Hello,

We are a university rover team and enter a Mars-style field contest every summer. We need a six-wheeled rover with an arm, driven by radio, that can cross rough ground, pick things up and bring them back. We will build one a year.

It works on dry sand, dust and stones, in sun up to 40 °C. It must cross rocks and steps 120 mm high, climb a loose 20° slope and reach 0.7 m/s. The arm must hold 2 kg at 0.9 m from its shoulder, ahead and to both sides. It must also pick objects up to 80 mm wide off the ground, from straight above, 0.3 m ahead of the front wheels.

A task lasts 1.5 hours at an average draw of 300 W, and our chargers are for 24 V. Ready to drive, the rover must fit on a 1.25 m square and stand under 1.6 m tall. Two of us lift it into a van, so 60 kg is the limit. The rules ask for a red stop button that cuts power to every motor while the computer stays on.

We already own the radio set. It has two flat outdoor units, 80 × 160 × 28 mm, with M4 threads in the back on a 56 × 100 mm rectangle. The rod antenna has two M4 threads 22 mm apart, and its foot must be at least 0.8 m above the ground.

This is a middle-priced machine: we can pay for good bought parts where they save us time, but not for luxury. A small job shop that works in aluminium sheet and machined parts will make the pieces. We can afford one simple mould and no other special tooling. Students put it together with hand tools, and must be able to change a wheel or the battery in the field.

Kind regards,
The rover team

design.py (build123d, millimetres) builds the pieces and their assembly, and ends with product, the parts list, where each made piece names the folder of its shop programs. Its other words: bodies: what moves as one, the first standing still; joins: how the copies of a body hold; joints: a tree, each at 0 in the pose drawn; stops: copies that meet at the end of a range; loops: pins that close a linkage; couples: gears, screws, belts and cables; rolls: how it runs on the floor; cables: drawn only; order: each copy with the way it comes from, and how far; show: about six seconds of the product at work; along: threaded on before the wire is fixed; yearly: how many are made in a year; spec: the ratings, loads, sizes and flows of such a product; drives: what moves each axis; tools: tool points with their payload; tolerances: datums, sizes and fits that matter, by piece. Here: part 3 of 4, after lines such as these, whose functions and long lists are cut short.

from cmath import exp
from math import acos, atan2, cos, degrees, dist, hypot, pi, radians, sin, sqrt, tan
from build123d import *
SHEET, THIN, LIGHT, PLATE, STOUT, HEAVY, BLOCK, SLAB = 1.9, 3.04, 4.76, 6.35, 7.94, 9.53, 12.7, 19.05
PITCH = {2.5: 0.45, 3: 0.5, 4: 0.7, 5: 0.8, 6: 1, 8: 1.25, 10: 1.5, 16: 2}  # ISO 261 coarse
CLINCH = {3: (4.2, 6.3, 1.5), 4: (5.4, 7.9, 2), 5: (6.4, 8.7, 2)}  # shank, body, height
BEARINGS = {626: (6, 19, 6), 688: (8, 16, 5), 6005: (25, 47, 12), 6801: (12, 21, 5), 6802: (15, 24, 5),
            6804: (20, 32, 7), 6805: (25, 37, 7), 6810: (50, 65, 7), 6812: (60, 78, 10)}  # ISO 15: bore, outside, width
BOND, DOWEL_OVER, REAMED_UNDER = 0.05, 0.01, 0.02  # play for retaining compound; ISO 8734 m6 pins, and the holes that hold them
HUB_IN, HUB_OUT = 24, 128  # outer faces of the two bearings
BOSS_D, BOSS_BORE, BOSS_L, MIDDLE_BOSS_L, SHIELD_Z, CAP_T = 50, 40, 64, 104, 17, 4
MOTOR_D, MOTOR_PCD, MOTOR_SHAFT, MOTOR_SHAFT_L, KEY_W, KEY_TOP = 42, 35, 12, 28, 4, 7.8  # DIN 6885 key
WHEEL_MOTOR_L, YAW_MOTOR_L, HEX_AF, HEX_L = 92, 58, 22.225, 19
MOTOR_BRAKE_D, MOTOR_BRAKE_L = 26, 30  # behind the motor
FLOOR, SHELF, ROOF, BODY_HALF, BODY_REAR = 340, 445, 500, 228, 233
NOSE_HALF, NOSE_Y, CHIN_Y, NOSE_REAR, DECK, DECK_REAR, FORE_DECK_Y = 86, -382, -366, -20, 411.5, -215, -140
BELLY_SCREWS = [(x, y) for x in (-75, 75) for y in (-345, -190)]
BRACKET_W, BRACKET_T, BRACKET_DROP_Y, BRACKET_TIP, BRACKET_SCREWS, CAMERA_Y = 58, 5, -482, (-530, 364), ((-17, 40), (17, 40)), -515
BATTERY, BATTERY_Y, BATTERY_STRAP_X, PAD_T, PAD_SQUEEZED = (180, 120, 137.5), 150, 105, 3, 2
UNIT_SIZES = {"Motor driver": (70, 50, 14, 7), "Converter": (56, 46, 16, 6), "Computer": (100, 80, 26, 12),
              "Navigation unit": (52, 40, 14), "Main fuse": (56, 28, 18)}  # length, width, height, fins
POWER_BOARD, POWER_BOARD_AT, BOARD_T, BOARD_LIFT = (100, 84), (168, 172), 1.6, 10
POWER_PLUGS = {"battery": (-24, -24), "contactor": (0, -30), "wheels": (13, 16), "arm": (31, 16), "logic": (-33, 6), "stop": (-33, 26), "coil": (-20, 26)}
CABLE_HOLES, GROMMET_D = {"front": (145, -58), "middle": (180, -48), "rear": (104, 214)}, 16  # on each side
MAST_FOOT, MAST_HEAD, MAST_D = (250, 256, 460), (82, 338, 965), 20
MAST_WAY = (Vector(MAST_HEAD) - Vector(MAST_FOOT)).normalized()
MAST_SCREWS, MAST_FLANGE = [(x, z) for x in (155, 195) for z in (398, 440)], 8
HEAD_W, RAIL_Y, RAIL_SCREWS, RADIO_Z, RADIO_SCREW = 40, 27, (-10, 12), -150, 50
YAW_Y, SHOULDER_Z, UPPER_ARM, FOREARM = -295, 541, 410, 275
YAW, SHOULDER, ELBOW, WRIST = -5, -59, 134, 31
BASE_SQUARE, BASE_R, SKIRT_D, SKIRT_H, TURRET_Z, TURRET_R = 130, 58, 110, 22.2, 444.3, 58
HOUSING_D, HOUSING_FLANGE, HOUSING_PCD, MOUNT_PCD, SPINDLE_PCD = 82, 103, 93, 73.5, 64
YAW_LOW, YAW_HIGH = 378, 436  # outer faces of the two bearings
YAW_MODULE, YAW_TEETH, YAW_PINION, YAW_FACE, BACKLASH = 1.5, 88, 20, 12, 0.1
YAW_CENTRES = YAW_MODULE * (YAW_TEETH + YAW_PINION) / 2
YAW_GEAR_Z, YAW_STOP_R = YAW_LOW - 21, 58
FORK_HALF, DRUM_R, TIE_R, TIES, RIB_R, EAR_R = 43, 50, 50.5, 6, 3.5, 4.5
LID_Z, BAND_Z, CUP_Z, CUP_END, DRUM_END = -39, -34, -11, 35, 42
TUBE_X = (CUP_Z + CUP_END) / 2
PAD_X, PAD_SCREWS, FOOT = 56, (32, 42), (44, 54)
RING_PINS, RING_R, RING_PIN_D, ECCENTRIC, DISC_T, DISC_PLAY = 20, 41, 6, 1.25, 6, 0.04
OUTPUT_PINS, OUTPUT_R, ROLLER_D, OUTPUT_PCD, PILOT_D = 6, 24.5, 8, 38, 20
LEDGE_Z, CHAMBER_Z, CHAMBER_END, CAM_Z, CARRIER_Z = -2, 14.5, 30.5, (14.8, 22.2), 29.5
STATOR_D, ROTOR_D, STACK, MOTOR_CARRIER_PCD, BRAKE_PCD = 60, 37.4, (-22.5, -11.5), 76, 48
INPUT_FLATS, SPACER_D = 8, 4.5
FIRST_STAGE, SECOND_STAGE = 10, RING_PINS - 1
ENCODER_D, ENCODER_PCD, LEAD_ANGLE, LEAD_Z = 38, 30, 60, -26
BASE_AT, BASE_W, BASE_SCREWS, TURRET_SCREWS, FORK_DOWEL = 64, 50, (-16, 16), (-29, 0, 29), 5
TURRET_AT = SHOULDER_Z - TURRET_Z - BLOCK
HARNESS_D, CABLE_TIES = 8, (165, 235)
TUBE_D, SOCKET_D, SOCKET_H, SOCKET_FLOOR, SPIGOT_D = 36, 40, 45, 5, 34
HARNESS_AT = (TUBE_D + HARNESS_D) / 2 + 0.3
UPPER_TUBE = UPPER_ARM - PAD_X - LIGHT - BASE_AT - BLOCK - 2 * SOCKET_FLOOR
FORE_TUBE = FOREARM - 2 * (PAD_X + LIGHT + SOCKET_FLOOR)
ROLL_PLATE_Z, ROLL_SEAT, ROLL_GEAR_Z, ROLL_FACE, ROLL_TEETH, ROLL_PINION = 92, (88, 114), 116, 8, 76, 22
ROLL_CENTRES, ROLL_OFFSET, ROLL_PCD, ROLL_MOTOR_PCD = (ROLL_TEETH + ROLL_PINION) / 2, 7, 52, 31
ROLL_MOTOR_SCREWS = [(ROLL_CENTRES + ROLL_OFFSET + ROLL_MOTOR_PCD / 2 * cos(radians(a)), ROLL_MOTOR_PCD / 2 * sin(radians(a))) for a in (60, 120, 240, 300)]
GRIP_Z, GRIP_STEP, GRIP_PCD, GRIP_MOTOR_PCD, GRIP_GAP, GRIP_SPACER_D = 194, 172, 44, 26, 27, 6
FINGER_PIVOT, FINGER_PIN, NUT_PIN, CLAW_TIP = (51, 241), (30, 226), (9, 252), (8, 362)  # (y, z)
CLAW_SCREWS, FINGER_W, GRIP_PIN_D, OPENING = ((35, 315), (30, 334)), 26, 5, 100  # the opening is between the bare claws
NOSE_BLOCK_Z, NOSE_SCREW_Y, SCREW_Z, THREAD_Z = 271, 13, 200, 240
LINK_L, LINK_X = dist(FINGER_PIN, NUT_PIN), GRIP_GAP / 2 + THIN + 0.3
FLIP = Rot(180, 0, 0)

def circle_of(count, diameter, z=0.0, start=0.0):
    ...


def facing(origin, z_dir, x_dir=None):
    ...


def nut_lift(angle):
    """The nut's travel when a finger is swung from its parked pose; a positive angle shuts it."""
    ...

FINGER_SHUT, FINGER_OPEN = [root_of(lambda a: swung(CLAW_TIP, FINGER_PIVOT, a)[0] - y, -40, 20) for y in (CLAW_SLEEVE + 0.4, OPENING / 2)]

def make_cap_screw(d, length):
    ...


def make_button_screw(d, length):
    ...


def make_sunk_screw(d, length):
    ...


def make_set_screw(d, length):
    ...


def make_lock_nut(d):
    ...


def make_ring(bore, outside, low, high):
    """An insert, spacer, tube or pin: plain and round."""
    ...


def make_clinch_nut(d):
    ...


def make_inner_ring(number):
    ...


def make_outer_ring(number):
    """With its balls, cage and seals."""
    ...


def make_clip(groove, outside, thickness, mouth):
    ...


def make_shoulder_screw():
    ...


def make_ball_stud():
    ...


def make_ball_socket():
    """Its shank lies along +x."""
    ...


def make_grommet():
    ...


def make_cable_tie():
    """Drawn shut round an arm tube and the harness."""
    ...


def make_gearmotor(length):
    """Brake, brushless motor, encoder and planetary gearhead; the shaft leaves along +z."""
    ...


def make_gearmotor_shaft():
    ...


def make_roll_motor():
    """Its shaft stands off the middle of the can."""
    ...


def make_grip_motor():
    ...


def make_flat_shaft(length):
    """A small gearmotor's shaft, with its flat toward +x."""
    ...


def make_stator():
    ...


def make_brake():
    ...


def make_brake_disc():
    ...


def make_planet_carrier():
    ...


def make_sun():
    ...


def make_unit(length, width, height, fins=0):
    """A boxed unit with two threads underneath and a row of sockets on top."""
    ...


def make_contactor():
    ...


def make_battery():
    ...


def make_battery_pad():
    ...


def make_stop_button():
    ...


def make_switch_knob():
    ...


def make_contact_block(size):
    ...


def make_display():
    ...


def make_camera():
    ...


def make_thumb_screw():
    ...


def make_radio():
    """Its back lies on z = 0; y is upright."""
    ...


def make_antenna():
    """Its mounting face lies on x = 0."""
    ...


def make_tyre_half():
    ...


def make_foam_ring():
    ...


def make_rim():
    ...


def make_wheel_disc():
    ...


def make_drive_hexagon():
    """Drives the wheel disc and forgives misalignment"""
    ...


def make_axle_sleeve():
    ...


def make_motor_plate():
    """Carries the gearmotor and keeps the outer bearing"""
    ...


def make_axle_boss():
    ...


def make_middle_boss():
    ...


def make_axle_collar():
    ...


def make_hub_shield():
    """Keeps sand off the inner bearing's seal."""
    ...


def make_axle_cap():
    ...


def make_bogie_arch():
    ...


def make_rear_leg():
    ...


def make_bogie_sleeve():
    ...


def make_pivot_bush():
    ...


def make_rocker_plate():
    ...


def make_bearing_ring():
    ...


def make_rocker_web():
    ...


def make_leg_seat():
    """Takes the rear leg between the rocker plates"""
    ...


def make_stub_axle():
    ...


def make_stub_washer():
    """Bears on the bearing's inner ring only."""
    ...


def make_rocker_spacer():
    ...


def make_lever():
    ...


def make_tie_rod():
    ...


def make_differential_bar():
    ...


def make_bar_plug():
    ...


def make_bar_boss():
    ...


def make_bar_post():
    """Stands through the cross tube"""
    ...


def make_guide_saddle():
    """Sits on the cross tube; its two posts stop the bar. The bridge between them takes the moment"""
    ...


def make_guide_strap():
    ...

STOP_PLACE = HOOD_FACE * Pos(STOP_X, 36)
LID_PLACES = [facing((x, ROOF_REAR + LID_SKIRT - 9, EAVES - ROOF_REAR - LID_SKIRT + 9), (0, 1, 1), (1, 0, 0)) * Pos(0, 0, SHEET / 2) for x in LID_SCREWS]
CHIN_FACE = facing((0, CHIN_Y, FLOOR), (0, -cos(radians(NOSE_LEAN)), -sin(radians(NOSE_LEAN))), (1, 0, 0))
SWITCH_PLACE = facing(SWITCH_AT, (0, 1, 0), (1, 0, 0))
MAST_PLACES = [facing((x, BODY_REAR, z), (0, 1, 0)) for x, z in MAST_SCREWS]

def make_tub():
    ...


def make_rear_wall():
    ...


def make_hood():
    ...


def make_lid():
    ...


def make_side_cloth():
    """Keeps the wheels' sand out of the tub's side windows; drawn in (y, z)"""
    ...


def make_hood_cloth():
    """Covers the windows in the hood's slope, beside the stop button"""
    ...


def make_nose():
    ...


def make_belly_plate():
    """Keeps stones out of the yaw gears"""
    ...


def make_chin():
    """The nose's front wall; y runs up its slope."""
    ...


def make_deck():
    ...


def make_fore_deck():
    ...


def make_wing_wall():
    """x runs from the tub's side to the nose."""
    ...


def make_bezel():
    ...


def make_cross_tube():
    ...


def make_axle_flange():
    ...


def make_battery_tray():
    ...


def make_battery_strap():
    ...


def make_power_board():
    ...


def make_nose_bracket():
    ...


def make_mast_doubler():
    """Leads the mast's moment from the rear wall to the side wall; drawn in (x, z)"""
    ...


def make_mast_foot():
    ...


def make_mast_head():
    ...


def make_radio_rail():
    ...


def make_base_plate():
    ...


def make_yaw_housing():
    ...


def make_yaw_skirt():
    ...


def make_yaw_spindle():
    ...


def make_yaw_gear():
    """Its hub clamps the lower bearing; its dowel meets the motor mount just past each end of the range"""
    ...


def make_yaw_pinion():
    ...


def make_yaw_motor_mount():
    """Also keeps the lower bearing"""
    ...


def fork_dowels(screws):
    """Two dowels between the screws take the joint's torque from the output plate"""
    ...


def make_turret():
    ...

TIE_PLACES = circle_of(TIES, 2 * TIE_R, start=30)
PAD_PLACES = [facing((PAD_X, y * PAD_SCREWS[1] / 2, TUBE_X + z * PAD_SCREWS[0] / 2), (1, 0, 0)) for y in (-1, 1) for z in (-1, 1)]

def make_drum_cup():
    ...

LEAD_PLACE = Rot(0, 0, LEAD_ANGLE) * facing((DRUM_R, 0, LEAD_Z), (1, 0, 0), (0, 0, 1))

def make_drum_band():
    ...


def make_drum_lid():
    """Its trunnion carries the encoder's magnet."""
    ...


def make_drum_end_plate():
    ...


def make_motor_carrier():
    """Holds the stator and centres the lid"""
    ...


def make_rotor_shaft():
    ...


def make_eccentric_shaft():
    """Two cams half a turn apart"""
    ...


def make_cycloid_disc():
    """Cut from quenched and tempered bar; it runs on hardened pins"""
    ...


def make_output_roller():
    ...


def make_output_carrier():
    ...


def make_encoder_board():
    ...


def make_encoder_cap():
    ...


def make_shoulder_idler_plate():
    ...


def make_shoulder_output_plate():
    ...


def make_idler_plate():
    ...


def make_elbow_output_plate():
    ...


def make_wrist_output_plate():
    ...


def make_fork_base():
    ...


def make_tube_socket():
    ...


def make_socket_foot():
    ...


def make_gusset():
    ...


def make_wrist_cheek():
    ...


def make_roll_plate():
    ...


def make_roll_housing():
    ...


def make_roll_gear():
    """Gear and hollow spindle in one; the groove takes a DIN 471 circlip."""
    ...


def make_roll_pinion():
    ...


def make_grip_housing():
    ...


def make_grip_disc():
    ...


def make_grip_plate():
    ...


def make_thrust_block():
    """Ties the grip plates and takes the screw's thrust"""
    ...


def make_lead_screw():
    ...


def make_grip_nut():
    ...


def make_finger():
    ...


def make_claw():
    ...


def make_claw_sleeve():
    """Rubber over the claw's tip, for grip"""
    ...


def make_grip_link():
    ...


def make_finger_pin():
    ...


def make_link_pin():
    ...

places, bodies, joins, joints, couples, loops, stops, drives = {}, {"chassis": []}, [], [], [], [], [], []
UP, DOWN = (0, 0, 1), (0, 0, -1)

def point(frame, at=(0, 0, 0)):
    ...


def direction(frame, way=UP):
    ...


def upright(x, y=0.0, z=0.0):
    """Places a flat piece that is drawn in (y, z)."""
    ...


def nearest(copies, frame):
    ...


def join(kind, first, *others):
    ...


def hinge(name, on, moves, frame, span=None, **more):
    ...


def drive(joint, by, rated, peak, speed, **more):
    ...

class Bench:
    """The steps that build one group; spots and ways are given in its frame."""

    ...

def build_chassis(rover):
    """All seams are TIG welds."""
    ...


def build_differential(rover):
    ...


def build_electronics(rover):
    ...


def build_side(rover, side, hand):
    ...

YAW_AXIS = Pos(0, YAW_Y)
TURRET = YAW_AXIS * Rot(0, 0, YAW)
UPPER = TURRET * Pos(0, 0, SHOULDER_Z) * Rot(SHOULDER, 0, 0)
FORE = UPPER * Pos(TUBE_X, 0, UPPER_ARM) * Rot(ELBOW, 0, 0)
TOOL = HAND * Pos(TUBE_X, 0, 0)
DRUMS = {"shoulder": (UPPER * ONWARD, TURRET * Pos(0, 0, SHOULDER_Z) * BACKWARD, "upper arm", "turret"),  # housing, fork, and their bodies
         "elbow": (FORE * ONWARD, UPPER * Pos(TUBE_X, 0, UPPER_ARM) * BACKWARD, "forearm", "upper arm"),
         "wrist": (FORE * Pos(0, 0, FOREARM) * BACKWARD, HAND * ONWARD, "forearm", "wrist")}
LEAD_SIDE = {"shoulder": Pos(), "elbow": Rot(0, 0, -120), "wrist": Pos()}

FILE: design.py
def build_yaw(rover):
    unit, turn, width = Bench("yaw unit", "chassis", YAW_AXIS), Rot(0, 0, YAW), BEARINGS[6810][2]
    unit.put("Base plate", Pos(0, 0, DECK))
    housing = unit.put("Yaw housing")
    unit.fasten("Cap screw M5x16", circle_of(6, HOUSING_PCD, DECK + HEAVY + 7))
    join("glue", housing, unit.put("Yaw skirt"))
    upper = unit.bearing(6810, Pos(0, 0, YAW_HIGH - width), UP, "turret", "chassis")
    spindle = unit.put("Yaw spindle", turn, body="turret")
    lower = unit.bearing(6810, Pos(0, 0, YAW_LOW), DOWN, "turret", "chassis")
    join("press", housing, upper[1], lower[1])
    join("press", spindle, upper[0], lower[0])
    unit.put("Turret", turn * Pos(0, 0, TURRET_Z), body="turret")
    unit.fasten("Sunk screw M5x20", circle_of(6, SPINDLE_PCD, TURRET_Z + BLOCK, 30 + YAW), "turret")
    rover.add(unit)
    rover.fasten("Cap screw M8x20", [YAW_AXIS * place for place in circle_of(4, BASE_SQUARE * sqrt(2), DECK + HEAVY, 45)])
    motor = Bench("yaw drive", "chassis", YAW_AXIS * Pos(0, YAW_CENTRES))
    spin = Rot(0, 0, 180 / YAW_PINION - YAW * YAW_TEETH / YAW_PINION)
    gearmotor = [motor.copy("Yaw gearmotor", Pos(0, 0, YAW_LOW) * FLIP), motor.copy("Yaw gearmotor shaft", spin * Pos(0, 0, YAW_LOW) * FLIP, "yaw pinion")]
    motor.step(gearmotor)
    motor.put("Yaw motor mount", Pos(0, -YAW_CENTRES, YAW_LOW - LIGHT), DOWN)
    motor.fasten("Button screw M4x12", [place * FLIP for place in circle_of(4, MOTOR_PCD, YAW_LOW - LIGHT, 45)])
    pinion = motor.put("Yaw pinion", spin * Pos(0, 0, YAW_GEAR_Z), DOWN, "yaw pinion")
    motor.fasten("Set screw M4x5", [spin * facing((-MOTOR_SHAFT / 2 - 5, 0, YAW_GEAR_Z - 4), (-1, 0, 0))], "yaw pinion")
    rover.add(motor, DOWN)
    rover.fasten("Button screw M4x12", [YAW_AXIS * place * FLIP for place in circle_of(4, MOUNT_PCD, YAW_LOW - LIGHT, 45)])
    pinned = Bench("yaw wheel", "turret", TURRET)
    wheel = pinned.put("Yaw gear")
    pinned.fasten("Dowel 6x16", [Pos(0, -YAW_STOP_R, YAW_GEAR_Z + 3.5)], pressed_in=wheel)
    rover.add(pinned, DOWN)
    rover.fasten("Cap screw M5x30", [TURRET * place * FLIP for place in circle_of(6, OUTPUT_PCD, YAW_GEAR_Z)], "turret")
    rover.put("Belly plate", Pos(0, 0, FLOOR), DOWN)
    rover.fasten("Nylon patch screw M4x8", [Pos(x, y, FLOOR) * FLIP for x, y in BELLY_SCREWS])
    hinge("yaw", "chassis", "turret", YAW_AXIS * Pos(0, 0, TURRET_Z), (-135 - YAW, 135 - YAW))
    hinge("yaw pinion", "chassis", "yaw pinion", motor.frame * Pos(0, 0, YAW_GEAR_Z))
    couples.append({"follows": "yaw pinion", "drive": "yaw", "ratio": -YAW_TEETH / YAW_PINION, "between": [pinion, wheel]})
    drive("yaw", gearmotor, 30, 60, 45, brake=True)


def build_drum(name, band, span, speed, loaded=0):
    """Frameless motor, 10:1 planetary set and 19:1 cycloidal stage; a spring-applied brake holds the rotor."""
    frame, fork, link, fork_body = DRUMS[name]
    angle = degrees(atan2(*direction(frame.inverse() * fork, (1, 0, 0))[1::-1]))
    output, cam, spin = (Rot(0, 0, angle * k) for k in (1, -SECOND_STAGE, -SECOND_STAGE * FIRST_STAGE))
    cam_body, rotor_body = f"{name} cam", f"{name} rotor"
    drum = Bench(f"{name} drum", link, frame)
    cup = drum.put("Drum cup")
    cam_bearing = drum.bearing(6801, Pos(0, 0, 9), UP, cam_body, link)
    pins = drum.fasten("Dowel 6x20", circle_of(RING_PINS, 2 * RING_R, CHAMBER_END - 20), pressed_in=cup)
    cams, discs = Bench(cam_body, cam_body, frame), []
    shaft = cams.put("Eccentric shaft", cam)
    for k, z in enumerate(CAM_Z):
        disc_body, centre = f"{name} disc {k + 1}", Pos((cam * Rot(0, 0, 180 * k) * Pos(ECCENTRIC, 0, z)).position)
        rings = cams.bearing(6804, centre, (0, 0, 2 * k - 1), cam_body, disc_body)
        discs.append(cams.put("Cycloid disc", centre * output * Rot(0, 0, 180 * k) * Pos(0, 0, 0.5), (0, 0, 2 * k - 1), disc_body))
        join("press", shaft, rings[0])
        join("press", discs[-1], rings[1])
        hinge(disc_body, cam_body, disc_body, frame * centre)
    drum.add(cams)
    carrier = Bench(f"{name} output", fork_body, frame * output)
    flange = carrier.put("Output carrier")
    pilot = carrier.bearing(6801, Pos(0, 0, 30), DOWN, cam_body, fork_body)
    main = carrier.bearing(6812, Pos(0, 0, CARRIER_Z + 1.5), UP, fork_body, link)
    carrier.fasten("Dowel 6x28", circle_of(OUTPUT_PINS, 2 * OUTPUT_R, CHAMBER_Z + 0.3, 30), pressed_in=flange)
    rollers = [carrier.copy("Output roller", place) for place in circle_of(OUTPUT_PINS, 2 * OUTPUT_R, start=30)]
    carrier.step(rollers, DOWN)
    drum.add(carrier)
    join("press", flange, pilot[1], main[0])
    join("press", drum.put("Drum end plate"), main[1])
    drum.fasten("Sunk screw M3x12", [Pos(0, 0, DRUM_END) * place for place in TIE_PLACES])
    stage = [drum.copy("Planetary ring"), drum.copy("Planet carrier", cam, cam_body), drum.copy("Sun pinion", spin, rotor_body)]
    drum.step(stage, DOWN)
    join("press", cup, cam_bearing[1])
    join("glue", cup, stage[0])
    join("press", shaft, cam_bearing[0], pilot[0])
    motor = Bench(f"{name} stator", link, frame)
    holder = motor.put("Motor carrier", LEAD_SIDE[name])
    front = motor.bearing(688, Pos(0, 0, -8), DOWN, rotor_body, link)
    stator = motor.put("Joint stator", way=DOWN)
    drum.add(motor, DOWN)
    drum.fasten("Cap screw M3x10", [place * FLIP for place in circle_of(3, MOTOR_CARRIER_PCD, LEDGE_Z - 5, 9)])
    armature = Bench(rotor_body, rotor_body, frame * spin)
    rotor_shaft, rotor = armature.put("Rotor shaft"), armature.put("Joint rotor", way=DOWN)
    drum.add(armature, DOWN)
    drum.put(band, LEAD_SIDE[name], DOWN)
    drum.step([drum.copy("Band spacer", place) for place in TIE_PLACES], DOWN)
    cover = Bench(f"{name} lid", link, frame)
    lid = cover.put("Drum lid")
    rear = cover.bearing(688, Pos(0, 0, LID_Z), UP, rotor_body, link)
    cover.step([cover.copy("Joint brake"), cover.copy("Brake disc", spin, rotor_body)])
    cover.fasten("Cap screw M3x10", [place * FLIP for place in circle_of(3, BRAKE_PCD, LID_Z)])
    join("glue", lid, cover.put("Encoder magnet", Pos(0, 0, -FORK_HALF - BEARINGS[6802][2]), DOWN))
    drum.add(cover, DOWN)
    drum.fasten("Cap screw M3x35", [Pos(0, 0, LID_Z) * place * FLIP for place in TIE_PLACES])
    join("press", holder, front[1])
    join("glue", holder, stator)
    join("glue", rotor_shaft, rotor)
    join("press", lid, rear[1])
    join("press", rotor_shaft, front[0], rear[0], stage[2])
    mount = Bench(f"{name} socket", link, frame * facing((PAD_X, 0, TUBE_X), (1, 0, 0), UP))
    foot, socket = mount.put("Socket foot"), mount.put("Tube socket", Pos(0, 0, LIGHT))
    join("weld", foot, socket)
    drum.add(mount, (1, 0, 0))
    drum.fasten("Sunk screw M4x12", [place * Pos(0, 0, LIGHT) for place in PAD_PLACES])
    parent, child, sense = (link, fork_body, -1) if name == "wrist" else (fork_body, link, 1)
    hinge(name, parent, child, frame, span)
    hinge(cam_body, link, cam_body, frame)
    hinge(rotor_body, link, rotor_body, frame)
    meshes = [[disc, nearest(pins if child == link else rollers, frame * cam * Rot(0, 0, 180 * k + loaded) * Pos(RING_R, 0))] for k, disc in enumerate(discs)]
    couples.append({"follows": cam_body, "drive": name, "ratio": sense * SECOND_STAGE, "between": meshes[0], "planet": True})
    couples.extend({"follows": f"{name} disc {k + 1}", "drive": name, "ratio": -sense * RING_PINS, "between": mesh, "planet": True} for k, mesh in enumerate(meshes))
    couples.append({"follows": rotor_body, "drive": cam_body, "ratio": FIRST_STAGE, "between": [stage[2], stage[1]], "unit": True})
    drive(name, [stator, rotor], 85, 120, speed, brake=True)  # the driver limits the peak to what the cam bearings bear
    return drum, socket, lid


def close_fork(rover, name, lid, idler, reach, screws):
    """The idler plate goes on the trunnion, and the encoder on the plate."""
    _, fork, link, body = DRUMS[name]
    outside = Pos(0, 0, -FORK_HALF - STOUT)
    side = Bench(f"{name} idler", body, fork)
    plate = side.put(idler, outside)
    rings = side.bearing(6802, Pos(0, 0, -FORK_HALF - BEARINGS[6802][2]), UP, link, body)
    join("press", lid, rings[0])
    join("press", plate, rings[1])
    rover.add(side, direction(fork, DOWN))
    rover.fasten("Button screw M6x16", [fork * outside * Pos(reach + BLOCK / 2, y) * FLIP for y in screws], body)
    face = fork * outside * FLIP
    rover.put("Encoder board", face, direction(face), body)
    rover.put("Encoder cap", face * Pos(0, 0, BOARD_T), direction(face), body)
    rover.fasten("Button screw M3x16", [face * place for place in circle_of(3, ENCODER_PCD, BOARD_T + 7)], body)


def bolt_output(bench, name, piece, reach, screws, to_base=True, to_drum=True):
    _, fork, _, body = DRUMS[name]
    if piece:
        bench.put(piece, fork * Pos(0, 0, FORK_HALF), direction(fork), body)
    if to_base:
        bench.fasten("Button screw M6x16", [fork * Pos(reach + BLOCK / 2, y, FORK_HALF + PLATE) for y in screws], body)
        base = nearest([copy for copy in bodies[body] if copy.startswith(("Turret", "Fork base"))], fork)
        bench.fasten("Dowel 5x14", [fork * Pos(reach + BLOCK / 2, y, FORK_HALF + PLATE - 14) for y in fork_dowels(screws)], body, pressed_in=base)
    if to_drum:
        bench.fasten("Cap screw M5x16", [fork * place for place in circle_of(6, OUTPUT_PCD, FORK_HALF + PLATE)], body)


def build_arm(rover):
    tube_start = Pos(TUBE_X, 0, PAD_X + LIGHT + SOCKET_FLOOR)
    drum, socket, lid = build_drum("shoulder", "Blue band", (-75 - SHOULDER, 90 - SHOULDER), 30)
    bolt_output(rover, "shoulder", "Shoulder output plate", TURRET_AT, TURRET_SCREWS, to_drum=False)
    rover.add(drum, direction(UPPER, (-1, 0, 0)))
    bolt_output(rover, "shoulder", None, TURRET_AT, TURRET_SCREWS, to_base=False)
    close_fork(rover, "shoulder", lid, "Shoulder idler plate", TURRET_AT, TURRET_SCREWS)
    tube = rover.put("Upper arm tube", UPPER * tube_start, direction(UPPER), "upper arm")
    yoke = Bench("elbow base", "upper arm", UPPER * Pos(TUBE_X, 0, UPPER_ARM - BASE_AT - BLOCK))
    base, far = yoke.put("Fork base"), yoke.put("Tube socket", FLIP, DOWN)
    join("weld", base, far)
    for turn in (0, 180):
        join("weld", yoke.put("Gusset", FLIP * Rot(0, 0, turn) * facing((SOCKET_D / 2, THIN / 2, 0), (0, -1, 0), (1, 0, 0)), DOWN), base, far)
    rover.add(yoke, direction(UPPER))
    join("glue", tube, socket, far)
    ties = [rover.copy("Cable tie", UPPER * Pos(TUBE_X, 0, z), "upper arm") for z in CABLE_TIES]
    rover.steps.append({"put": ties, "in_place": "tied"})
    join("tie", tube, *ties)

    drum, socket, lid = build_drum("elbow", "Black band", (-30 - ELBOW, 140 - ELBOW), 30, loaded=108)
    bolt_output(rover, "elbow", "Elbow output plate", BASE_AT, BASE_SCREWS, to_drum=False)
    rover.add(drum, direction(UPPER, (-1, 0, 0)))
    bolt_output(rover, "elbow", None, BASE_AT, BASE_SCREWS, to_base=False)
    close_fork(rover, "elbow", lid, "Idler plate", BASE_AT, BASE_SCREWS)
    tube = rover.put("Forearm tube", FORE * tube_start, direction(FORE), "forearm")
    drum, far, lid = build_drum("wrist", "Blue band", (-90 - WRIST, 90 - WRIST), 45)
    rover.add(drum, direction(FORE))
    join("glue", tube, socket, far)

    frame = Bench("wrist frame", "wrist", TOOL)
    base = frame.put("Fork base", Pos(-TUBE_X, 0, BASE_AT))
    cheeks = [frame.put("Wrist cheek", upright(x, 0, (BASE_AT + BLOCK + ROLL_PLATE_Z) / 2)) for x in (-38, 23)]
    plate = frame.put("Roll plate", Pos(0, 0, ROLL_PLATE_Z))
    join("weld", base, *cheeks)
    join("weld", plate, *cheeks)
    bolt_output(rover, "wrist", "Wrist output plate", BASE_AT, BASE_SCREWS, to_base=False)
    rover.add(frame, direction(TOOL))
    bolt_output(rover, "wrist", None, BASE_AT, BASE_SCREWS, to_drum=False)
    close_fork(rover, "wrist", lid, "Idler plate", BASE_AT, BASE_SCREWS)


def build_roll(rover):
    onward, width = direction(TOOL), BEARINGS[6805][2]
    shaft, spin = TOOL * Pos(ROLL_CENTRES, 0, ROLL_PLATE_Z), Rot(0, 0, 180 / ROLL_PINION)
    gearmotor = [rover.copy("Roll gearmotor", shaft, "wrist"), rover.copy("Roll gearmotor shaft", shaft * spin, "roll pinion")]
    rover.step(gearmotor, path=[direction(TOOL, leg) for leg in ((0, 0, -6.5), (3, 0, 0), (0, 0, -22), (120, 0, 0))])
    rover.fasten("Cap screw M3x10", [TOOL * Pos(x, y, ROLL_PLATE_Z + PLATE) for x, y in ROLL_MOTOR_SCREWS], "wrist")
    hub = TOOL * Pos(ROLL_CENTRES, 0, ROLL_GEAR_Z) * spin
    pinion = rover.put("Roll pinion", hub, onward, "roll pinion")
    rover.fasten("Set screw M4x5", [hub * facing((7.5, 0, -5), (1, 0, 0))], "roll pinion")
    unit = Bench("roll unit", "wrist", TOOL)
    housing = unit.put("Roll housing")
    rings = [unit.bearing(6805, Pos(0, 0, z), way, "gripper", "wrist") for z, way in ((ROLL_SEAT[0], DOWN), (ROLL_SEAT[1] - width, UP))]
    wheel = unit.put("Roll gear", body="gripper")
    unit.put("Circlip 25", Pos(0, 0, ROLL_SEAT[0] - 1.2), DOWN, "gripper")
    join("press", housing, *[pair[1] for pair in rings])
    join("press", wheel, *[pair[0] for pair in rings])
    rover.add(unit, onward)
    rover.fasten("Cap screw M4x16", [TOOL * place for place in circle_of(4, ROLL_PCD, ROLL_SEAT[1] - 5, 45)], "wrist")
    hinge("tool roll", "wrist", "gripper", TOOL * Pos(0, 0, ROLL_GEAR_Z), (-180, 180))
    hinge("roll pinion", "wrist", "roll pinion", hub)
    couples.append({"follows": "roll pinion", "drive": "tool roll", "ratio": -ROLL_TEETH / ROLL_PINION, "between": [pinion, wheel]})
    drive("tool roll", gearmotor, 6, 12, 60)


def build_gripper(rover):
    onward, across, quarter = direction(TOOL), direction(TOOL, (1, 0, 0)), Rot(0, 0, 90)
    rover.put("Grip housing", TOOL, onward, "gripper")
    rover.fasten("Grip spacer", [TOOL * place for place in circle_of(4, GRIP_PCD)], "gripper")
    frame = Bench("gripper frame", "gripper", TOOL)
    disc = frame.put("Grip disc", Pos(0, 0, GRIP_Z))
    join("weld", disc, *[frame.put("Grip plate", upright(x)) for x in (-GRIP_GAP / 2 - THIN, GRIP_GAP / 2)])
    gearmotor = [frame.copy("Grip gearmotor", Pos(0, 0, GRIP_Z)), frame.copy("Grip gearmotor shaft", Pos(0, 0, GRIP_Z) * quarter, "grip screw")]
    frame.step(gearmotor, DOWN)
    frame.fasten("Button screw M3x8", circle_of(4, GRIP_MOTOR_PCD, GRIP_Z + THIN, 45))
    rover.add(frame, onward)
    rover.fasten("Cap screw M4x80", [TOOL * place for place in circle_of(4, GRIP_PCD, GRIP_Z + THIN)], "gripper")
    feed = Bench("lead screw", "grip screw", TOOL)
    screw, nut = feed.put("Lead screw", quarter), feed.put("Grip nut", Pos(0, 0, NUT_PIN[1]), body="grip nut")
    rover.add(feed, onward)
    rover.fasten("Set screw M4x5", [TOOL * quarter * facing((7.5, 0, SCREW_Z + 6), (1, 0, 0))], "grip screw")
    end = Bench("thrust block", "gripper", TOOL * Pos(0, 0, NOSE_BLOCK_Z))
    block, rings = end.put("Thrust block"), end.bearing(626, Pos(), DOWN, "grip screw", "gripper")
    join("press", block, rings[1])
    join("press", screw, rings[0])
    rover.add(end, onward)
    rover.fasten("Button screw M3x8", [TOOL * facing((x * (GRIP_GAP / 2 + THIN), y * NOSE_SCREW_Y, NOSE_BLOCK_Z + HEAVY / 2), (x, 0, 0)) for x in (-1, 1) for y in (-1, 1)], "gripper")
    for turn, name in ((0, "upper"), (180, "lower")):
        side, body, link_body = TOOL * Rot(0, 0, turn) * upright(0), f"{name} finger", f"{name} link"
        finger = Bench(body, body, side)
        finger.put("Finger")
        for z, way in ((FINGER_W / 2, UP), (-FINGER_W / 2 - THIN, DOWN)):
            join("glue", finger.put("Finger claw", Pos(0, 0, z), way), finger.put("Claw sleeve", Pos(0, 0, z), (-1, 1, 0)))
        finger.fasten("Cap screw M3x40", [Pos(*at, FINGER_W / 2 + THIN) for at in CLAW_SCREWS])
        finger.fasten("Lock nut M3", [Pos(*at, -FINGER_W / 2 - THIN) * FLIP for at in CLAW_SCREWS])
        rover.add(finger, direction(side, (1, 0, 0)))
        slant = Rot(0, 0, degrees(atan2(NUT_PIN[1] - FINGER_PIN[1], NUT_PIN[0] - FINGER_PIN[0])))
        for z, way in ((LINK_X, UP), (-LINK_X - THIN, DOWN)):
            rover.put("Grip link", side * Pos(*FINGER_PIN, z) * slant, direction(side, way), link_body)
        for piece, at, half, owner in (("Finger pin", FINGER_PIVOT, GRIP_GAP / 2, "gripper"), ("Link pin", FINGER_PIN, LINK_X, link_body), ("Link pin", NUT_PIN, LINK_X, "grip nut")):
            rover.fasten(piece, [side * Pos(*at)], owner)
            rover.put("E-clip 4", side * Pos(*at, -half - THIN - 0.8) * Rot(0, 0, 180), direction(side, (1, 0, 0)), owner, travel=12)
        hinge(body, "gripper", body, side * Pos(*FINGER_PIVOT), (FINGER_OPEN, FINGER_SHUT))
        hinge(link_body, body, link_body, side * Pos(*FINGER_PIN))
        loops.append({"between": [link_body, "grip nut"], "at": point(side, NUT_PIN), "axis": across})
    travel = [nut_lift(FINGER_SHUT), nut_lift(FINGER_OPEN)]
    joints.append({"name": "grip", "type": "slide", "on": "gripper", "moves": "grip nut", "at": point(TOOL, (0, 0, NUT_PIN[1])), "axis": onward, "range": travel})
    hinge("grip screw", "gripper", "grip screw", TOOL * Pos(0, 0, SCREW_Z), [-360 * mm / PITCH[8] for mm in travel[::-1]])
    couples.append({"follows": "grip", "drive": "grip screw", "ratio": -PITCH[8] / 360, "between": [nut, screw]})
    drive("grip screw", gearmotor, 0.45, 0.55, 1680)  # 120 N at the claws


def build_fittings(rover):
    rover.put("Nose bracket", way=direction(CHIN_FACE))
    rover.fasten("Nylon patch screw M5x10", [CHIN_FACE * Pos(x, y, BRACKET_T) for x, y in BRACKET_SCREWS], travel=40)
    rover.put("Camera", Pos(0, CAMERA_Y, BRACKET_TIP[1] - BRACKET_T / 2), DOWN)
    rover.fasten("Thumb screw", [Pos(0, CAMERA_Y, BRACKET_TIP[1] + BRACKET_T / 2)])
    rover.put("Battery", Pos(0, BATTERY_Y, FLOOR + 2 * SHEET))
    clamp = Bench("battery clamp", "chassis", Pos(0, BATTERY_Y, FLOOR + SHEET))
    join("glue", clamp.put("Battery strap"), clamp.put("Battery pad", Pos(0, 0, SHEET + BATTERY[2] + PAD_SQUEEZED), DOWN))
    rover.add(clamp, travel=170)
    rover.fasten("Nylon patch screw M5x8", [Pos(side * BATTERY_STRAP_X, BATTERY_Y, FLOOR + 2 * SHEET) for side in (-1, 1)], travel=170)
    rover.put("Lid", travel=60)
    rover.fasten("Nylon patch screw M4x8", LID_PLACES)
    foot = rover.put("Mast foot", way=(0, 1, 0))
    rover.fasten("Nylon patch screw M5x16", [place * Pos(0, 0, MAST_FLANGE) for place in MAST_PLACES])
    tube = rover.put("Mast tube", facing(Vector(MAST_FOOT) - MAST_WAY * 10, MAST_WAY), MAST_WAY)
    top = Bench("mast head", "chassis", Pos(MAST_HEAD))
    head = top.put("Mast head")
    for side in (-1, 1):
        rail = Bench(f"radio {side + 2}", "chassis", top.frame * facing((side * HEAD_W / 2, RAIL_Y, 0), (side, 0, 0), (0, side, 0)))
        rail.put("Radio rail")
        rail.put("Radio", Pos(28, RADIO_Z, THIN))
        rail.fasten("Nylon patch screw M4x8", [Pos(0, RADIO_Z + z) * FLIP for z in (-RADIO_SCREW, RADIO_SCREW)])
        top.add(rail, (side, 0, 0))
    top.put("Antenna", Pos(-HEAD_W / 2 - THIN, RAIL_Y), (-1, 0, 0))
    top.fasten("Nylon patch cap screw M4x55", [facing((HEAD_W / 2 + THIN, RAIL_Y, z), (1, 0, 0)) for z in RAIL_SCREWS])
    rover.add(top, MAST_WAY, travel=300)
    join("glue", tube, foot, head)


wheels, axle_ends, rover = [], {}, Bench("rover", "chassis", travel=200)
display_window = build_chassis(rover)
build_differential(rover)
build_electronics(rover)
build_side(rover, -1, "right")
build_side(rover, 1, "left")
build_yaw(rover)
build_arm(rover)
build_roll(rover)
build_gripper(rover)
build_fittings(rover)


# ---------------------------------------------------------------- Harness
# Supply: the 24 V 25 Ah battery feeds the power board through the 40 A main fuse and the main switch, by 6 mm2 leads. From there:
#   drive rail, 24 V 26 A: through the contactor, to one 20 A fuse for the wheel drivers and one for the arm drivers;
#   logic rail, 24 V 4 A, 7.5 A fuse: display, and the converters for 12 V 5 A (computer, radios) and 5 V 3 A (navigation unit).
# Stop: the button's closed contact is in series with the contactor's coil; it cuts the drive rail, and the brakes fall in.
# Drivers, 2 x 10 A and 25 A peak, all on the computer's CAN bus, each cable with its motor's encoder or Hall lines:
#   drivers 4 to 6: front, middle and rear pair with brakes, 2.5 A and 8 A peak a motor, one hanging cable to each axle cap;
#   driver 1: yaw (2 A, 4 A peak) with its brake, and shoulder (5 A, 10 A peak) with its brake and absolute encoder, each by its own cable;
#   drivers 2 and 3: elbow and wrist with brakes and absolute encoders, roll and grip (1 A each), by the arm's harness.
# Camera: USB from the computer. Radios: 12 V over Ethernet from the computer, up the mast; coaxial leads to the antenna.

cables = []
DARK, PALE, RED, YELLOW = "black rubber", "#8e9094 rubber", "#b02820 rubber", "#c8b428 rubber"


def on(body, frame, *spots):
    return [(body, Vector(point(frame, spot))) for spot in spots]


def fixed(*spots):
    return on("chassis", Pos(), *spots)


def lay(d, finish, *runs):
    way = [stop for run in runs for stop in run]
    steps = [(b - a).normalized() for (_, a), (_, b) in zip(way, way[1:])]
    headings = [(a + b).normalized() for a, b in zip(steps[:1] + steps, steps + steps[-1:])]
    cables.append({"d": d, "finish": finish, "through": [[body, list(at), list(heading)] for (body, at), heading in zip(way, headings)]})


def socket(piece, number, along=0):
    """Rises from a unit's row of sockets."""
    width, height = UNIT_SIZES[piece][1:3]
    return on("chassis", places[piece][number - 1] * Pos(along, 8 - width / 2, height + 7), (0, 0, 0), (0, 0, 5))


def link(d, finish, start, end, *over):
    """An arch from one terminal to another, over the points given."""
    def rise(terminal, toward):
        aside = toward - terminal[1][1]
        return terminal + [("chassis", terminal[1][1] + Vector(aside.X, aside.Y).normalized() * 3.2 * d + Vector(0, 0, 3.2 * d))]
    over = fixed(*over)
    first, last = (over or end)[0][1], (over or start)[-1][1]
    lay(d, finish, rise(start, first), over, rise(end, last)[::-1])


def outlet(name, x=0.0, y=0.0):
    return on("chassis", places["Power board"][0] * Pos(*POWER_PLUGS[name]) * Pos(x, y), (0, 0, BOARD_T), (0, 0, BOARD_T + 22))


def spiral_wrap(spots, d, pitch):
    """White tape wound round a run."""
    path = Edge.make_spline([Vector(spot) for spot in spots])
    count = round(4 * path.length / pitch)
    frames = [facing(path @ (k / count), path % (k / count), (path % (k / count)).cross(Vector(1, 0, 1))) for k in range(count + 1)]
    lay(3, "#d8d8d4 plastic", *[on("chassis", frame * Rot(0, 0, 90 * k), (d / 2 + 1.5, 0, 0)) for k, frame in enumerate(frames)])


def lay_supply():
    poles = [on("chassis", places["Battery"][0], (BATTERY[0] / 2, y, 102), (BATTERY[0] / 2 + 10, y, 102)) for y in (-40, 40)]
    posts = [on("chassis", places["Contactor"][0], (x, 0, 52), (x, 0, 56)) for x in (-10, 10)]
    studs = [on("chassis", SWITCH_PLACE, (x, 0, -SHEET - 34), (x, 0, -50)) for x in (-10, 10)]
    link(5, RED, poles[0], socket("Main fuse", 1, -14), (100, 84, 462), (106, 76, 456))
    link(5, DARK, poles[1], outlet("battery", y=3.6), (120, 168, 456))
    lay(5, RED, socket("Main fuse", 1, 14), fixed((130, 62, 396), (90, 78, 420), (-95, 78, 422), (-180, 120, 415)), studs[0][::-1])
    lay(5, RED, studs[1], fixed((-160, 128, 426), (-95, 80, 440), (90, 80, 440), (128, 112, 422)), outlet("battery", y=-3.6)[::-1])
    link(5, RED, outlet("contactor", x=-3.6), posts[0])
    link(5, RED, posts[1], outlet("contactor", x=3.6))
    link(3, DARK, on("chassis", places["Contactor"][0], (24, 15, 9), (24, 15, 24)), outlet("coil"))
    lay(3, YELLOW, on("chassis", STOP_PLACE, (0, 0, -SHEET - 34), (0, 0, -46)), fixed((163, 110, 436), (168, 150, 420)), outlet("stop")[::-1])
    link(4, DARK, outlet("logic"), socket("Converter", 1, -12), (150, 100, 420), (118, 20, 415))
    link(3, DARK, socket("Converter", 1, 0), socket("Converter", 2, -12))
    link(3, DARK, socket("Converter", 1, -18), socket("Computer", 1, 38))
    link(3, DARK, socket("Converter", 2, 12), socket("Navigation unit", 1, 10), (150, 25, 425), (0, 72, 430), (-95, 76, 430), (-135, 130, 415))
    lay(3, DARK, socket("Converter", 1, -6), fixed((112, -16, 392), (80, -6, 408), (-110, -6, 410), (-152, -34, 400)), on("chassis", display_window, (0, 0, -20), (0, 0, -10)))
    link(6, DARK, outlet("wheels"), socket("Motor driver", 6, 22), (135, 125, 425), (92, 80, 408), (-92, 80, 408))
    for number in (4, 5):
        link(5, DARK, socket("Motor driver", number, 22), socket("Motor driver", number + 1, 14))
    trunk = [(203, -28, 527), (190, -72, 523), (148, -124, 508), (98, -176, 482)]
    lay(11, DARK, outlet("arm"), fixed((186, 128, 418), (204, 70, 412), (199, 20, 412), (197, 0, 445), (199, 0, 495), *trunk, (64, -196, 448), (52, -172, 416), (46, -118, 404)), socket("Motor driver", 2)[::-1])
    spiral_wrap(trunk, 11, 14)
    link(4, DARK, socket("Motor driver", 2, -22), socket("Motor driver", 3, 22))
    link(4, DARK, socket("Motor driver", 3, 12), socket("Motor driver", 1, -4))
    link(3, PALE, socket("Computer", 1, -20), socket("Motor driver", 3, 2))
    link(3, PALE, socket("Computer", 1, -36), socket("Motor driver", 4, 6))
    link(3, PALE, socket("Computer", 1, -28), socket("Navigation unit", 1, -10), (-100, 70, 405))
    lay(3.5, DARK, socket("Computer", 1, 10), fixed((22, -20, 394), (30, -120, 392), (68, -200, 392), (70, -330, 386), (55, -372, 385), (40, -410, 386), (16, -460, 366), (0, -490, 349)),
        on("chassis", places["Camera"][0], (0, 12, -13)))


def lay_mast():
    def beside(height, number):
        return point(facing(Vector(MAST_FOOT), MAST_WAY, MAST_WAY.cross(Vector(0, 1, 0))) * Rot(0, 0, -25 * number), (MAST_D / 2 + 6.5, 0, height))
    for number, radio in enumerate(places["Radio"]):
        lay(4, PALE, socket("Computer", 1, 20 + 8 * number), fixed((36 + 8 * number, 18, 402), (100 + 8 * number, 80, 428), (114 + 8 * number, 190, 426), (117 + 8 * number, 245, 426), (165, 285 + 6 * number, 452),
            beside(100, number), beside(170, number)), on("chassis", radio, (0, -135, 5), (0, -95, 14), (0, -80, 14)))
    for x in (-22, 22):
        lay(3, DARK, on("chassis", places["Radio"][0], (x, 92, 12), (x, 104, 14)), on("chassis", places["Antenna"][0], (-21, x / 3, -32), (-21, x / 3, -20)))
    lay(3, DARK, on("chassis", places["Radio"][1], (-22, 92, 12), (-22, 130, 12)), fixed((118, 378, 1010), (92, 380, 1050), (66, 384, 1020), (56, 392, 950), (46, 384, 922)), on("chassis", places["Antenna"][0], (-21, 10, -20)))
    spiral_wrap([tuple(Vector(MAST_FOOT) + MAST_WAY * height) for height in (200, 300, 410)], MAST_D, 48)

def lay_wheels():
    for side, hand in ((-1, "right"), (1, "left")):
        for number, (name, (x, y)) in enumerate(CABLE_HOLES.items(), 4):
            body, cap = axle_ends[hand, name]
            start = socket("Motor driver", number, -8 + 6 * side)
            across = {"front": [(-135, -10, 402), (100, -12, 404), (138, -48, 394)], "middle": [(-135, 56, 402), (100, 30, 410), (170, -34, 394)],
                      "rear": [(-140, 160, 396), (-100, 216, 400), (0, 221, 400), (80, 219, 394)]}[name]
            inside = across if side > 0 else [((start[0][1].X - x) / 2 - 8, (start[0][1].Y + y) / 2, 398)]
            hanging = {"front": fixed((-164, -154, 280), (-187, -266, 240), (-212, -360, 195)) if side < 0 else
                       fixed((185, -110, 270)) + on(body, Pos(), (262, -215, 252), (273, -285, 228), (225, -315, 175), (188, -345, 141), (200, -400, 148)),
                       "middle": fixed((side * 150, -42, 260), (side * 150, -28, 190)), "rear": fixed((side * 115, 250, 260), (side * 160, 345, 180))}[name]
            lay(5, DARK if side < 0 else PALE, start, fixed(*inside, (side * x, y, 362), (side * x, y, FLOOR + 5), (side * x, y, FLOOR - 4), (side * x, y, 326)), hanging,
                on(body, cap, (0, 0, 22), (0, 0, 8), (0, 0, 0), (0, 0, WHEEL_MOTOR_L + MOTOR_BRAKE_L - HUB_OUT - (MIDDLE_BOSS_L if name == "middle" else BOSS_L))))


def into_drum(name):
    """Through the band to the stator; the brake's yellow leads branch off outside."""
    frame, _, body, _ = DRUMS[name]
    hole = frame * LEAD_SIDE[name] * LEAD_PLACE
    for y in (-2, 2):
        lay(2, YELLOW, on(body, hole, (0, y, 26), (-2.5, 2 * y, 14), (-2.5, y, 0), (-2.5, y, 29 - DRUM_R)))
    return on(body, hole, (1.5, 0, 26), (1.5, 0, 0), (2, 0, 27.5 - DRUM_R))


def into_encoder(name):
    _, fork, _, body = DRUMS[name]
    return on(body, fork * Pos(0, 0, -FORK_HALF - STOUT - BOARD_T), (0, 0, -12), (0, 0, 0))


def lay_arm():
    link(4, DARK, socket("Motor driver", 1, 6), on("chassis", places["Yaw gearmotor"][0], (0, 0, -YAW_MOTOR_L - MOTOR_BRAKE_L), (0, 0, -YAW_MOTOR_L - MOTOR_BRAKE_L - 1)), (4, -170, 420))
    lay(5, DARK, socket("Motor driver", 1, -24), fixed((-40, -165, 388), (-70, -215, 392), (-70, -335, 386), (-50, -375, 364), (-5, -413, 348), (42, -430, 395), (48, -398, 477)),
        on("upper arm", Pos(), (30, -364, 553), (8, -334, 615), (-12, -308, 632)), into_drum("shoulder"))
    lay(4, DARK, socket("Motor driver", 1, -14), fixed((-30, -142, 386), (-86, -141, 407), (-120, -150, 380), (-135, -202, 354), (-125, -270, 362), (-104, -268, 427)),
        on("turret", Pos(), (-88, -250, 490), (-88, -270, 532)), into_encoder("shoulder"))
    branch = (TUBE_X, -26, 120)
    crotch = (-52, -108, 398)
    lay(5, DARK, socket("Motor driver", 2, -11), fixed((18, -84, 390), (-20, -92, 400), crotch))
    lay(5, DARK, socket("Motor driver", 3, -12), fixed((-53, -86, 386), crotch))
    lay(HARNESS_D, DARK, fixed(crotch, (-62, -150, 420), (-72, -158, 480), (-60, -178, 524)), on("turret", Pos(), (-50, -215, 535)),
        on("upper arm", UPPER, (-14, 44, 88), (TUBE_X, 25, 130), *[(TUBE_X, HARNESS_AT, z + dz) for z in CABLE_TIES for dz in (-10, 10)], (TUBE_X + 8, 30, 290), (66, 45, 370)), on("forearm", FORE, (84, -30, -15), (60, -45, 70), branch))
    lay(5, DARK, on("forearm", FORE, branch, (-10, -12, 140), (-22, 16, 122), (-74, 19, 90), (-123, 21, 64), (-143, 51, 40), (-135, 80, 25), (-98, 101, 23), (-58, 94, 32)), into_drum("elbow"))
    lay(3.5, PALE, on("upper arm", UPPER, (TUBE_X, 24, 255), (-20, 30, 300), (-60, 25, 350), (-74, 8, 392)), into_encoder("elbow"))
    lay(5, PALE, on("forearm", FORE, branch, (36, -8, 145), (26, 22, 168), (-8, 58, 200)), into_drum("wrist"))
    lay(4, PALE, on("forearm", FORE, branch, (-12, -10, 152), (-20, 18, 178), (-65, 19, 188), (-100, -5, 204), (-109, -32, 230), (-102, -40, 262), (-84, -14, 276)), into_encoder("wrist"))
    tail = (ROLL_CENTRES + ROLL_OFFSET, 0)
    lay(3.5, PALE, on("forearm", FORE, branch, (30, -22, 170), (62, -25, 225)), on("wrist", TOOL, (*tail, 4), (*tail, ROLL_PLATE_Z - 68)))
    lay(3.5, PALE, on("forearm", FORE, branch, (36, -16, 166), (70, -12, 225)), on("wrist", TOOL, (72, 8, 15), (82, 12, 50), (88, 2, 76), (70, -28, 82), (30, -36, 81), (6, -20, 80.5), (0, -2, 90)),
        on("gripper", TOOL, (0, 0, 112), (0, 0, GRIP_Z - 60)))


lay_supply()
lay_mast()
lay_wheels()
lay_arm()


def copies(piece, shape):
    return [place * shape for place in places[piece]]


if __name__ == "__main__":
    assembly = Compound(children=[
        *copies("Tub", make_tub()),  # Tub
        *copies("Clinch nut M5", make_clinch_nut(5)),  # Clinch nut M5
        *copies("Standoff M3x10", make_ring(3, CLINCH[3][0], 0, BOARD_LIFT)),  # Standoff M3x10
        *copies("Battery tray", make_battery_tray()),  # Battery tray
        *copies("Nose", make_nose()),  # Nose
        *copies("Clinch nut M4", make_clinch_nut(4)),  # Clinch nut M4
        *copies("Wing wall", make_wing_wall()),  # Wing wall
        *copies("Chin", make_chin()),  # Chin
        *copies("Deck", make_deck()),  # Deck
        *copies("Rear wall", make_rear_wall()),  # Rear wall
        *copies("Mast doubler", make_mast_doubler()),  # Mast doubler
        *copies("Cross tube", make_cross_tube()),  # Cross tube
        *copies("Bar post", make_bar_post()),  # Bar post
        *copies("Axle flange", make_axle_flange()),  # Axle flange
        *copies("Fore deck", make_fore_deck()),  # Fore deck
        *copies("Hood", make_hood()),  # Hood
        *copies("Display", make_display()),  # Display
        *copies("Bezel", make_bezel()),  # Bezel
        *copies("Button screw M3x8", make_button_screw(3, 8)),  # Button screw M3x8
        *copies("Stub axle", make_stub_axle()),  # Stub axle
        *copies("Cap screw M6x50", make_cap_screw(6, 50)),  # Cap screw M6x50
        *copies("Lock nut M6", make_lock_nut(6)),  # Lock nut M6
        *copies("Grommet", make_grommet()),  # Grommet
        *copies("Side cloth", make_side_cloth()),  # Side cloth
        *copies("Hood cloth", make_hood_cloth()),  # Hood cloth
        *copies("Differential bar", make_differential_bar()),  # Differential bar
        *copies("Bar boss", make_bar_boss()),  # Bar boss
        *copies("Bar plug", make_bar_plug()),  # Bar plug
        *copies("Pivot bush", make_pivot_bush()),  # Pivot bush
        *copies("Guide saddle", make_guide_saddle()),  # Guide saddle
        *copies("Shoulder screw", make_shoulder_screw()),  # Shoulder screw
        *copies("Lock nut M10", make_lock_nut(10)),  # Lock nut M10
        *copies("Guide strap", make_guide_strap()),  # Guide strap
        *copies("Nylon patch sunk screw M5x65", make_sunk_screw(5, 65)),  # Nylon patch sunk screw M5x65
        *copies("Motor driver", make_unit(*UNIT_SIZES["Motor driver"])),  # Motor driver
        *copies("Converter", make_unit(*UNIT_SIZES["Converter"])),  # Converter
        *copies("Computer", make_unit(*UNIT_SIZES["Computer"])),  # Computer
        *copies("Main fuse", make_unit(*UNIT_SIZES["Main fuse"])),  # Main fuse
        *copies("Contactor", make_contactor()),  # Contactor
        *copies("Navigation unit", make_unit(*UNIT_SIZES["Navigation unit"])),  # Navigation unit
        *copies("Nylon patch screw M4x8", make_button_screw(4, 8)),  # Nylon patch screw M4x8
        *copies("Stop button", make_stop_button()),  # Stop button
        *copies("Stop contact", make_contact_block(30)),  # Stop contact
        *copies("Main switch knob", make_switch_knob()),  # Main switch knob
        *copies("Main switch body", make_contact_block(44)),  # Main switch body
        *copies("Power board", make_power_board()),  # Power board
        *copies("Ball stud", make_ball_stud()),  # Ball stud
        *copies("Ball socket", make_ball_socket()),  # Ball socket
        *copies("Tie rod", make_tie_rod()),  # Tie rod
        *copies("Rocker plate", make_rocker_plate()),  # Rocker plate
        *copies("Bearing ring", make_bearing_ring()),  # Bearing ring
        *copies("Rear leg", make_rear_leg()),  # Rear leg
        *copies("Leg seat", make_leg_seat()),  # Leg seat
        *copies("Axle boss", make_axle_boss()),  # Axle boss
        *copies("Rocker web", make_rocker_web()),  # Rocker web
        *copies("Bearing 6005 inner", make_inner_ring(6005)),  # Bearing 6005 inner
        *copies("Bearing 6005 outer", make_outer_ring(6005)),  # Bearing 6005 outer
        *copies("Rocker spacer", make_rocker_spacer()),  # Rocker spacer
        *copies("Lever", make_lever()),  # Lever
        *copies("Button screw M8x20", make_button_screw(8, 20)),  # Button screw M8x20
        *copies("Bogie arch", make_bogie_arch()),  # Bogie arch
        *copies("Bogie sleeve", make_bogie_sleeve()),  # Bogie sleeve
        *copies("Middle boss", make_middle_boss()),  # Middle boss
        *copies("Spring pin", make_ring(5, 8.05, -40, 40)),  # Spring pin
        *copies("Stub washer", make_stub_washer()),  # Stub washer
        *copies("Lock nut M16", make_lock_nut(16)),  # Lock nut M16
        *copies("Axle sleeve", make_axle_sleeve()),  # Axle sleeve
        *copies("Bearing 6812 inner", make_inner_ring(6812)),  # Bearing 6812 inner
        *copies("Bearing 6812 outer", make_outer_ring(6812)),  # Bearing 6812 outer
        *copies("Rim", make_rim()),  # Rim
        *copies("Insert M5", make_ring(5, 6, -7, 0)),  # Insert M5
        *copies("Tyre half", make_tyre_half()),  # Tyre half
        *copies("Foam ring", make_foam_ring()),  # Foam ring
        *copies("Wheel gearmotor", make_gearmotor(WHEEL_MOTOR_L)),  # Wheel gearmotor
        *copies("Wheel gearmotor shaft", make_gearmotor_shaft()),  # Wheel gearmotor shaft
        *copies("Motor plate", make_motor_plate()),  # Motor plate
        *copies("Button screw M4x12", make_button_screw(4, 12)),  # Button screw M4x12
        *copies("Drive hexagon", make_drive_hexagon()),  # Drive hexagon
        *copies("Set screw M4x5", make_set_screw(4, 5)),  # Set screw M4x5
        *copies("Wheel disc", make_wheel_disc()),  # Wheel disc
        *copies("Nylon patch screw M5x10", make_button_screw(5, 10)),  # Nylon patch screw M5x10
        *copies("Hub shield", make_hub_shield()),  # Hub shield
        *copies("Axle collar", make_axle_collar()),  # Axle collar
        *copies("Sunk screw M5x12", make_sunk_screw(5, 12)),  # Sunk screw M5x12
        *copies("Axle cap", make_axle_cap()),  # Axle cap
        *copies("Button screw M2.5x8", make_button_screw(2.5, 8)),  # Button screw M2.5x8
        *copies("Base plate", make_base_plate()),  # Base plate
        *copies("Yaw housing", make_yaw_housing()),  # Yaw housing
        *copies("Cap screw M5x16", make_cap_screw(5, 16)),  # Cap screw M5x16
        *copies("Yaw skirt", make_yaw_skirt()),  # Yaw skirt
        *copies("Bearing 6810 inner", make_inner_ring(6810)),  # Bearing 6810 inner
        *copies("Bearing 6810 outer", make_outer_ring(6810)),  # Bearing 6810 outer
        *copies("Yaw spindle", make_yaw_spindle()),  # Yaw spindle
        *copies("Turret", make_turret()),  # Turret
        *copies("Sunk screw M5x20", make_sunk_screw(5, 20)),  # Sunk screw M5x20
        *copies("Cap screw M8x20", make_cap_screw(8, 20)),  # Cap screw M8x20
        *copies("Yaw gearmotor", make_gearmotor(YAW_MOTOR_L)),  # Yaw gearmotor
        *copies("Yaw gearmotor shaft", make_gearmotor_shaft()),  # Yaw gearmotor shaft
        *copies("Yaw motor mount", make_yaw_motor_mount()),  # Yaw motor mount
        *copies("Yaw pinion", make_yaw_pinion()),  # Yaw pinion
        *copies("Yaw gear", make_yaw_gear()),  # Yaw gear
        *copies("Dowel 6x16", make_ring(0, 6 + DOWEL_OVER, 0, 16)),  # Dowel 6x16
        *copies("Cap screw M5x30", make_cap_screw(5, 30)),  # Cap screw M5x30
        *copies("Belly plate", make_belly_plate()),  # Belly plate
        *copies("Drum cup", make_drum_cup()),  # Drum cup
        *copies("Bearing 6801 inner", make_inner_ring(6801)),  # Bearing 6801 inner
        *copies("Bearing 6801 outer", make_outer_ring(6801)),  # Bearing 6801 outer
        *copies("Dowel 6x20", make_ring(0, 6 + DOWEL_OVER, 0, 20)),  # Dowel 6x20
        *copies("Eccentric shaft", make_eccentric_shaft()),  # Eccentric shaft
        *copies("Bearing 6804 inner", make_inner_ring(6804)),  # Bearing 6804 inner
        *copies("Bearing 6804 outer", make_outer_ring(6804)),  # Bearing 6804 outer
        *copies("Cycloid disc", make_cycloid_disc()),  # Cycloid disc
        *copies("Output carrier", make_output_carrier()),  # Output carrier
        *copies("Dowel 6x28", make_ring(0, 6 + DOWEL_OVER, 0, 28)),  # Dowel 6x28
        *copies("Output roller", make_output_roller()),  # Output roller
        *copies("Drum end plate", make_drum_end_plate()),  # Drum end plate
        *copies("Sunk screw M3x12", make_sunk_screw(3, 12)),  # Sunk screw M3x12
        *copies("Planetary ring", make_ring(54.2, STATOR_D, -1.5, 6.5)),  # Planetary ring
        *copies("Planet carrier", make_planet_carrier()),  # Planet carrier
        *copies("Sun pinion", make_sun()),  # Sun pinion
        *copies("Motor carrier", make_motor_carrier()),  # Motor carrier
        *copies("Bearing 688 inner", make_inner_ring(688)),  # Bearing 688 inner
        *copies("Bearing 688 outer", make_outer_ring(688)),  # Bearing 688 outer
        *copies("Joint stator", make_stator()),  # Joint stator
        *copies("Cap screw M3x10", make_cap_screw(3, 10)),  # Cap screw M3x10
        *copies("Rotor shaft", make_rotor_shaft()),  # Rotor shaft
        *copies("Joint rotor", make_ring(20, ROTOR_D, *STACK)),  # Joint rotor
        *copies("Blue band", make_drum_band()),  # Blue band
        *copies("Band spacer", make_ring(3.2, SPACER_D, BAND_Z, CUP_Z)),  # Band spacer
        *copies("Drum lid", make_drum_lid()),  # Drum lid
        *copies("Joint brake", make_brake()),  # Joint brake
        *copies("Brake disc", make_brake_disc()),  # Brake disc
        *copies("Encoder magnet", make_ring(0, 6, 0, 3)),  # Encoder magnet
        *copies("Cap screw M3x35", make_cap_screw(3, 35)),  # Cap screw M3x35
        *copies("Socket foot", make_socket_foot()),  # Socket foot
        *copies("Tube socket", make_tube_socket()),  # Tube socket
        *copies("Sunk screw M4x12", make_sunk_screw(4, 12)),  # Sunk screw M4x12
        *copies("Shoulder output plate", make_shoulder_output_plate()),  # Shoulder output plate
        *copies("Button screw M6x16", make_button_screw(6, 16)),  # Button screw M6x16
        *copies("Dowel 5x14", make_ring(0, 5 + DOWEL_OVER, 0, 14)),  # Dowel 5x14
        *copies("Shoulder idler plate", make_shoulder_idler_plate()),  # Shoulder idler plate
        *copies("Bearing 6802 inner", make_inner_ring(6802)),  # Bearing 6802 inner
        *copies("Bearing 6802 outer", make_outer_ring(6802)),  # Bearing 6802 outer
        *copies("Encoder board", make_encoder_board()),  # Encoder board
        *copies("Encoder cap", make_encoder_cap()),  # Encoder cap
        *copies("Button screw M3x16", make_button_screw(3, 16)),  # Button screw M3x16
        *copies("Upper arm tube", make_ring(TUBE_D - 4, TUBE_D, 0, UPPER_TUBE)),  # Upper arm tube
        *copies("Fork base", make_fork_base()),  # Fork base
        *copies("Gusset", make_gusset()),  # Gusset
        *copies("Cable tie", make_cable_tie()),  # Cable tie
        *copies("Black band", make_drum_band()),  # Black band
        *copies("Elbow output plate", make_elbow_output_plate()),  # Elbow output plate
        *copies("Idler plate", make_idler_plate()),  # Idler plate
        *copies("Forearm tube", make_ring(TUBE_D - 4, TUBE_D, 0, FORE_TUBE)),  # Forearm tube
        *copies("Wrist cheek", make_wrist_cheek()),  # Wrist cheek
        *copies("Roll plate", make_roll_plate()),  # Roll plate
        *copies("Wrist output plate", make_wrist_output_plate()),  # Wrist output plate
        *copies("Roll gearmotor", make_roll_motor()),  # Roll gearmotor
        *copies("Roll gearmotor shaft", make_flat_shaft(28)),  # Roll gearmotor shaft
        *copies("Roll pinion", make_roll_pinion()),  # Roll pinion
        *copies("Roll housing", make_roll_housing()),  # Roll housing
        *copies("Bearing 6805 inner", make_inner_ring(6805)),  # Bearing 6805 inner
        *copies("Bearing 6805 outer", make_outer_ring(6805)),  # Bearing 6805 outer
        *copies("Roll gear", make_roll_gear()),  # Roll gear
        *copies("Circlip 25", make_clip(23.9, 30, 1.2, 3)),  # Circlip 25
        *copies("Cap screw M4x16", make_cap_screw(4, 16)),  # Cap screw M4x16
        *copies("Grip housing", make_grip_housing()),  # Grip housing
        *copies("Grip spacer", make_ring(4.2, GRIP_SPACER_D, ROLL_GEAR_Z + ROLL_FACE, GRIP_Z)),  # Grip spacer
        *copies("Grip disc", make_grip_disc()),  # Grip disc
        *copies("Grip plate", make_grip_plate()),  # Grip plate
        *copies("Grip gearmotor", make_grip_motor()),  # Grip gearmotor
        *copies("Grip gearmotor shaft", make_flat_shaft(17)),  # Grip gearmotor shaft
        *copies("Cap screw M4x80", make_cap_screw(4, 80)),  # Cap screw M4x80
        *copies("Lead screw", make_lead_screw()),  # Lead screw
        *copies("Grip nut", make_grip_nut()),  # Grip nut
        *copies("Thrust block", make_thrust_block()),  # Thrust block
        *copies("Bearing 626 inner", make_inner_ring(626)),  # Bearing 626 inner
        *copies("Bearing 626 outer", make_outer_ring(626)),  # Bearing 626 outer
        *copies("Finger", make_finger()),  # Finger
        *copies("Finger claw", make_claw()),  # Finger claw
        *copies("Claw sleeve", make_claw_sleeve()),  # Claw sleeve
        *copies("Cap screw M3x40", make_cap_screw(3, 40)),  # Cap screw M3x40
        *copies("Lock nut M3", make_lock_nut(3)),  # Lock nut M3
        *copies("Grip link", make_grip_link()),  # Grip link
        *copies("Finger pin", make_finger_pin()),  # Finger pin
        *copies("E-clip 4", make_clip(4, 9, 0.7, 3.4)),  # E-clip 4
        *copies("Link pin", make_link_pin()),  # Link pin
        *copies("Nose bracket", make_nose_bracket()),  # Nose bracket
        *copies("Camera", make_camera()),  # Camera
        *copies("Thumb screw", make_thumb_screw()),  # Thumb screw
        *copies("Battery", make_battery()),  # Battery
        *copies("Battery strap", make_battery_strap()),  # Battery strap
        *copies("Battery pad", make_battery_pad()),  # Battery pad
        *copies("Nylon patch screw M5x8", make_button_screw(5, 8)),  # Nylon patch screw M5x8
        *copies("Lid", make_lid()),  # Lid
        *copies("Mast foot", make_mast_foot()),  # Mast foot
        *copies("Nylon patch screw M5x16", make_button_screw(5, 16)),  # Nylon patch screw M5x16
        *copies("Mast tube", make_ring(MAST_D - 4, MAST_D, 0, dist(MAST_FOOT, MAST_HEAD) + 22)),  # Mast tube
        *copies("Mast head", make_mast_head()),  # Mast head
        *copies("Radio rail", make_radio_rail()),  # Radio rail
        *copies("Radio", make_radio()),  # Radio
        *copies("Antenna", make_antenna()),  # Antenna
        *copies("Nylon patch cap screw M4x55", make_cap_screw(4, 55)),  # Nylon patch cap screw M4x55
    ])

ALLOY, SHEET_ALLOY, HARD_ALLOY = "aluminium 6061-T6", "aluminium 5052-H32", "aluminium 7075-T6"
STEEL, TOUGH_STEEL, STAINLESS, BRONZE = "steel C45", "alloy steel 42CrMo4", "stainless steel 303", "phosphor bronze"
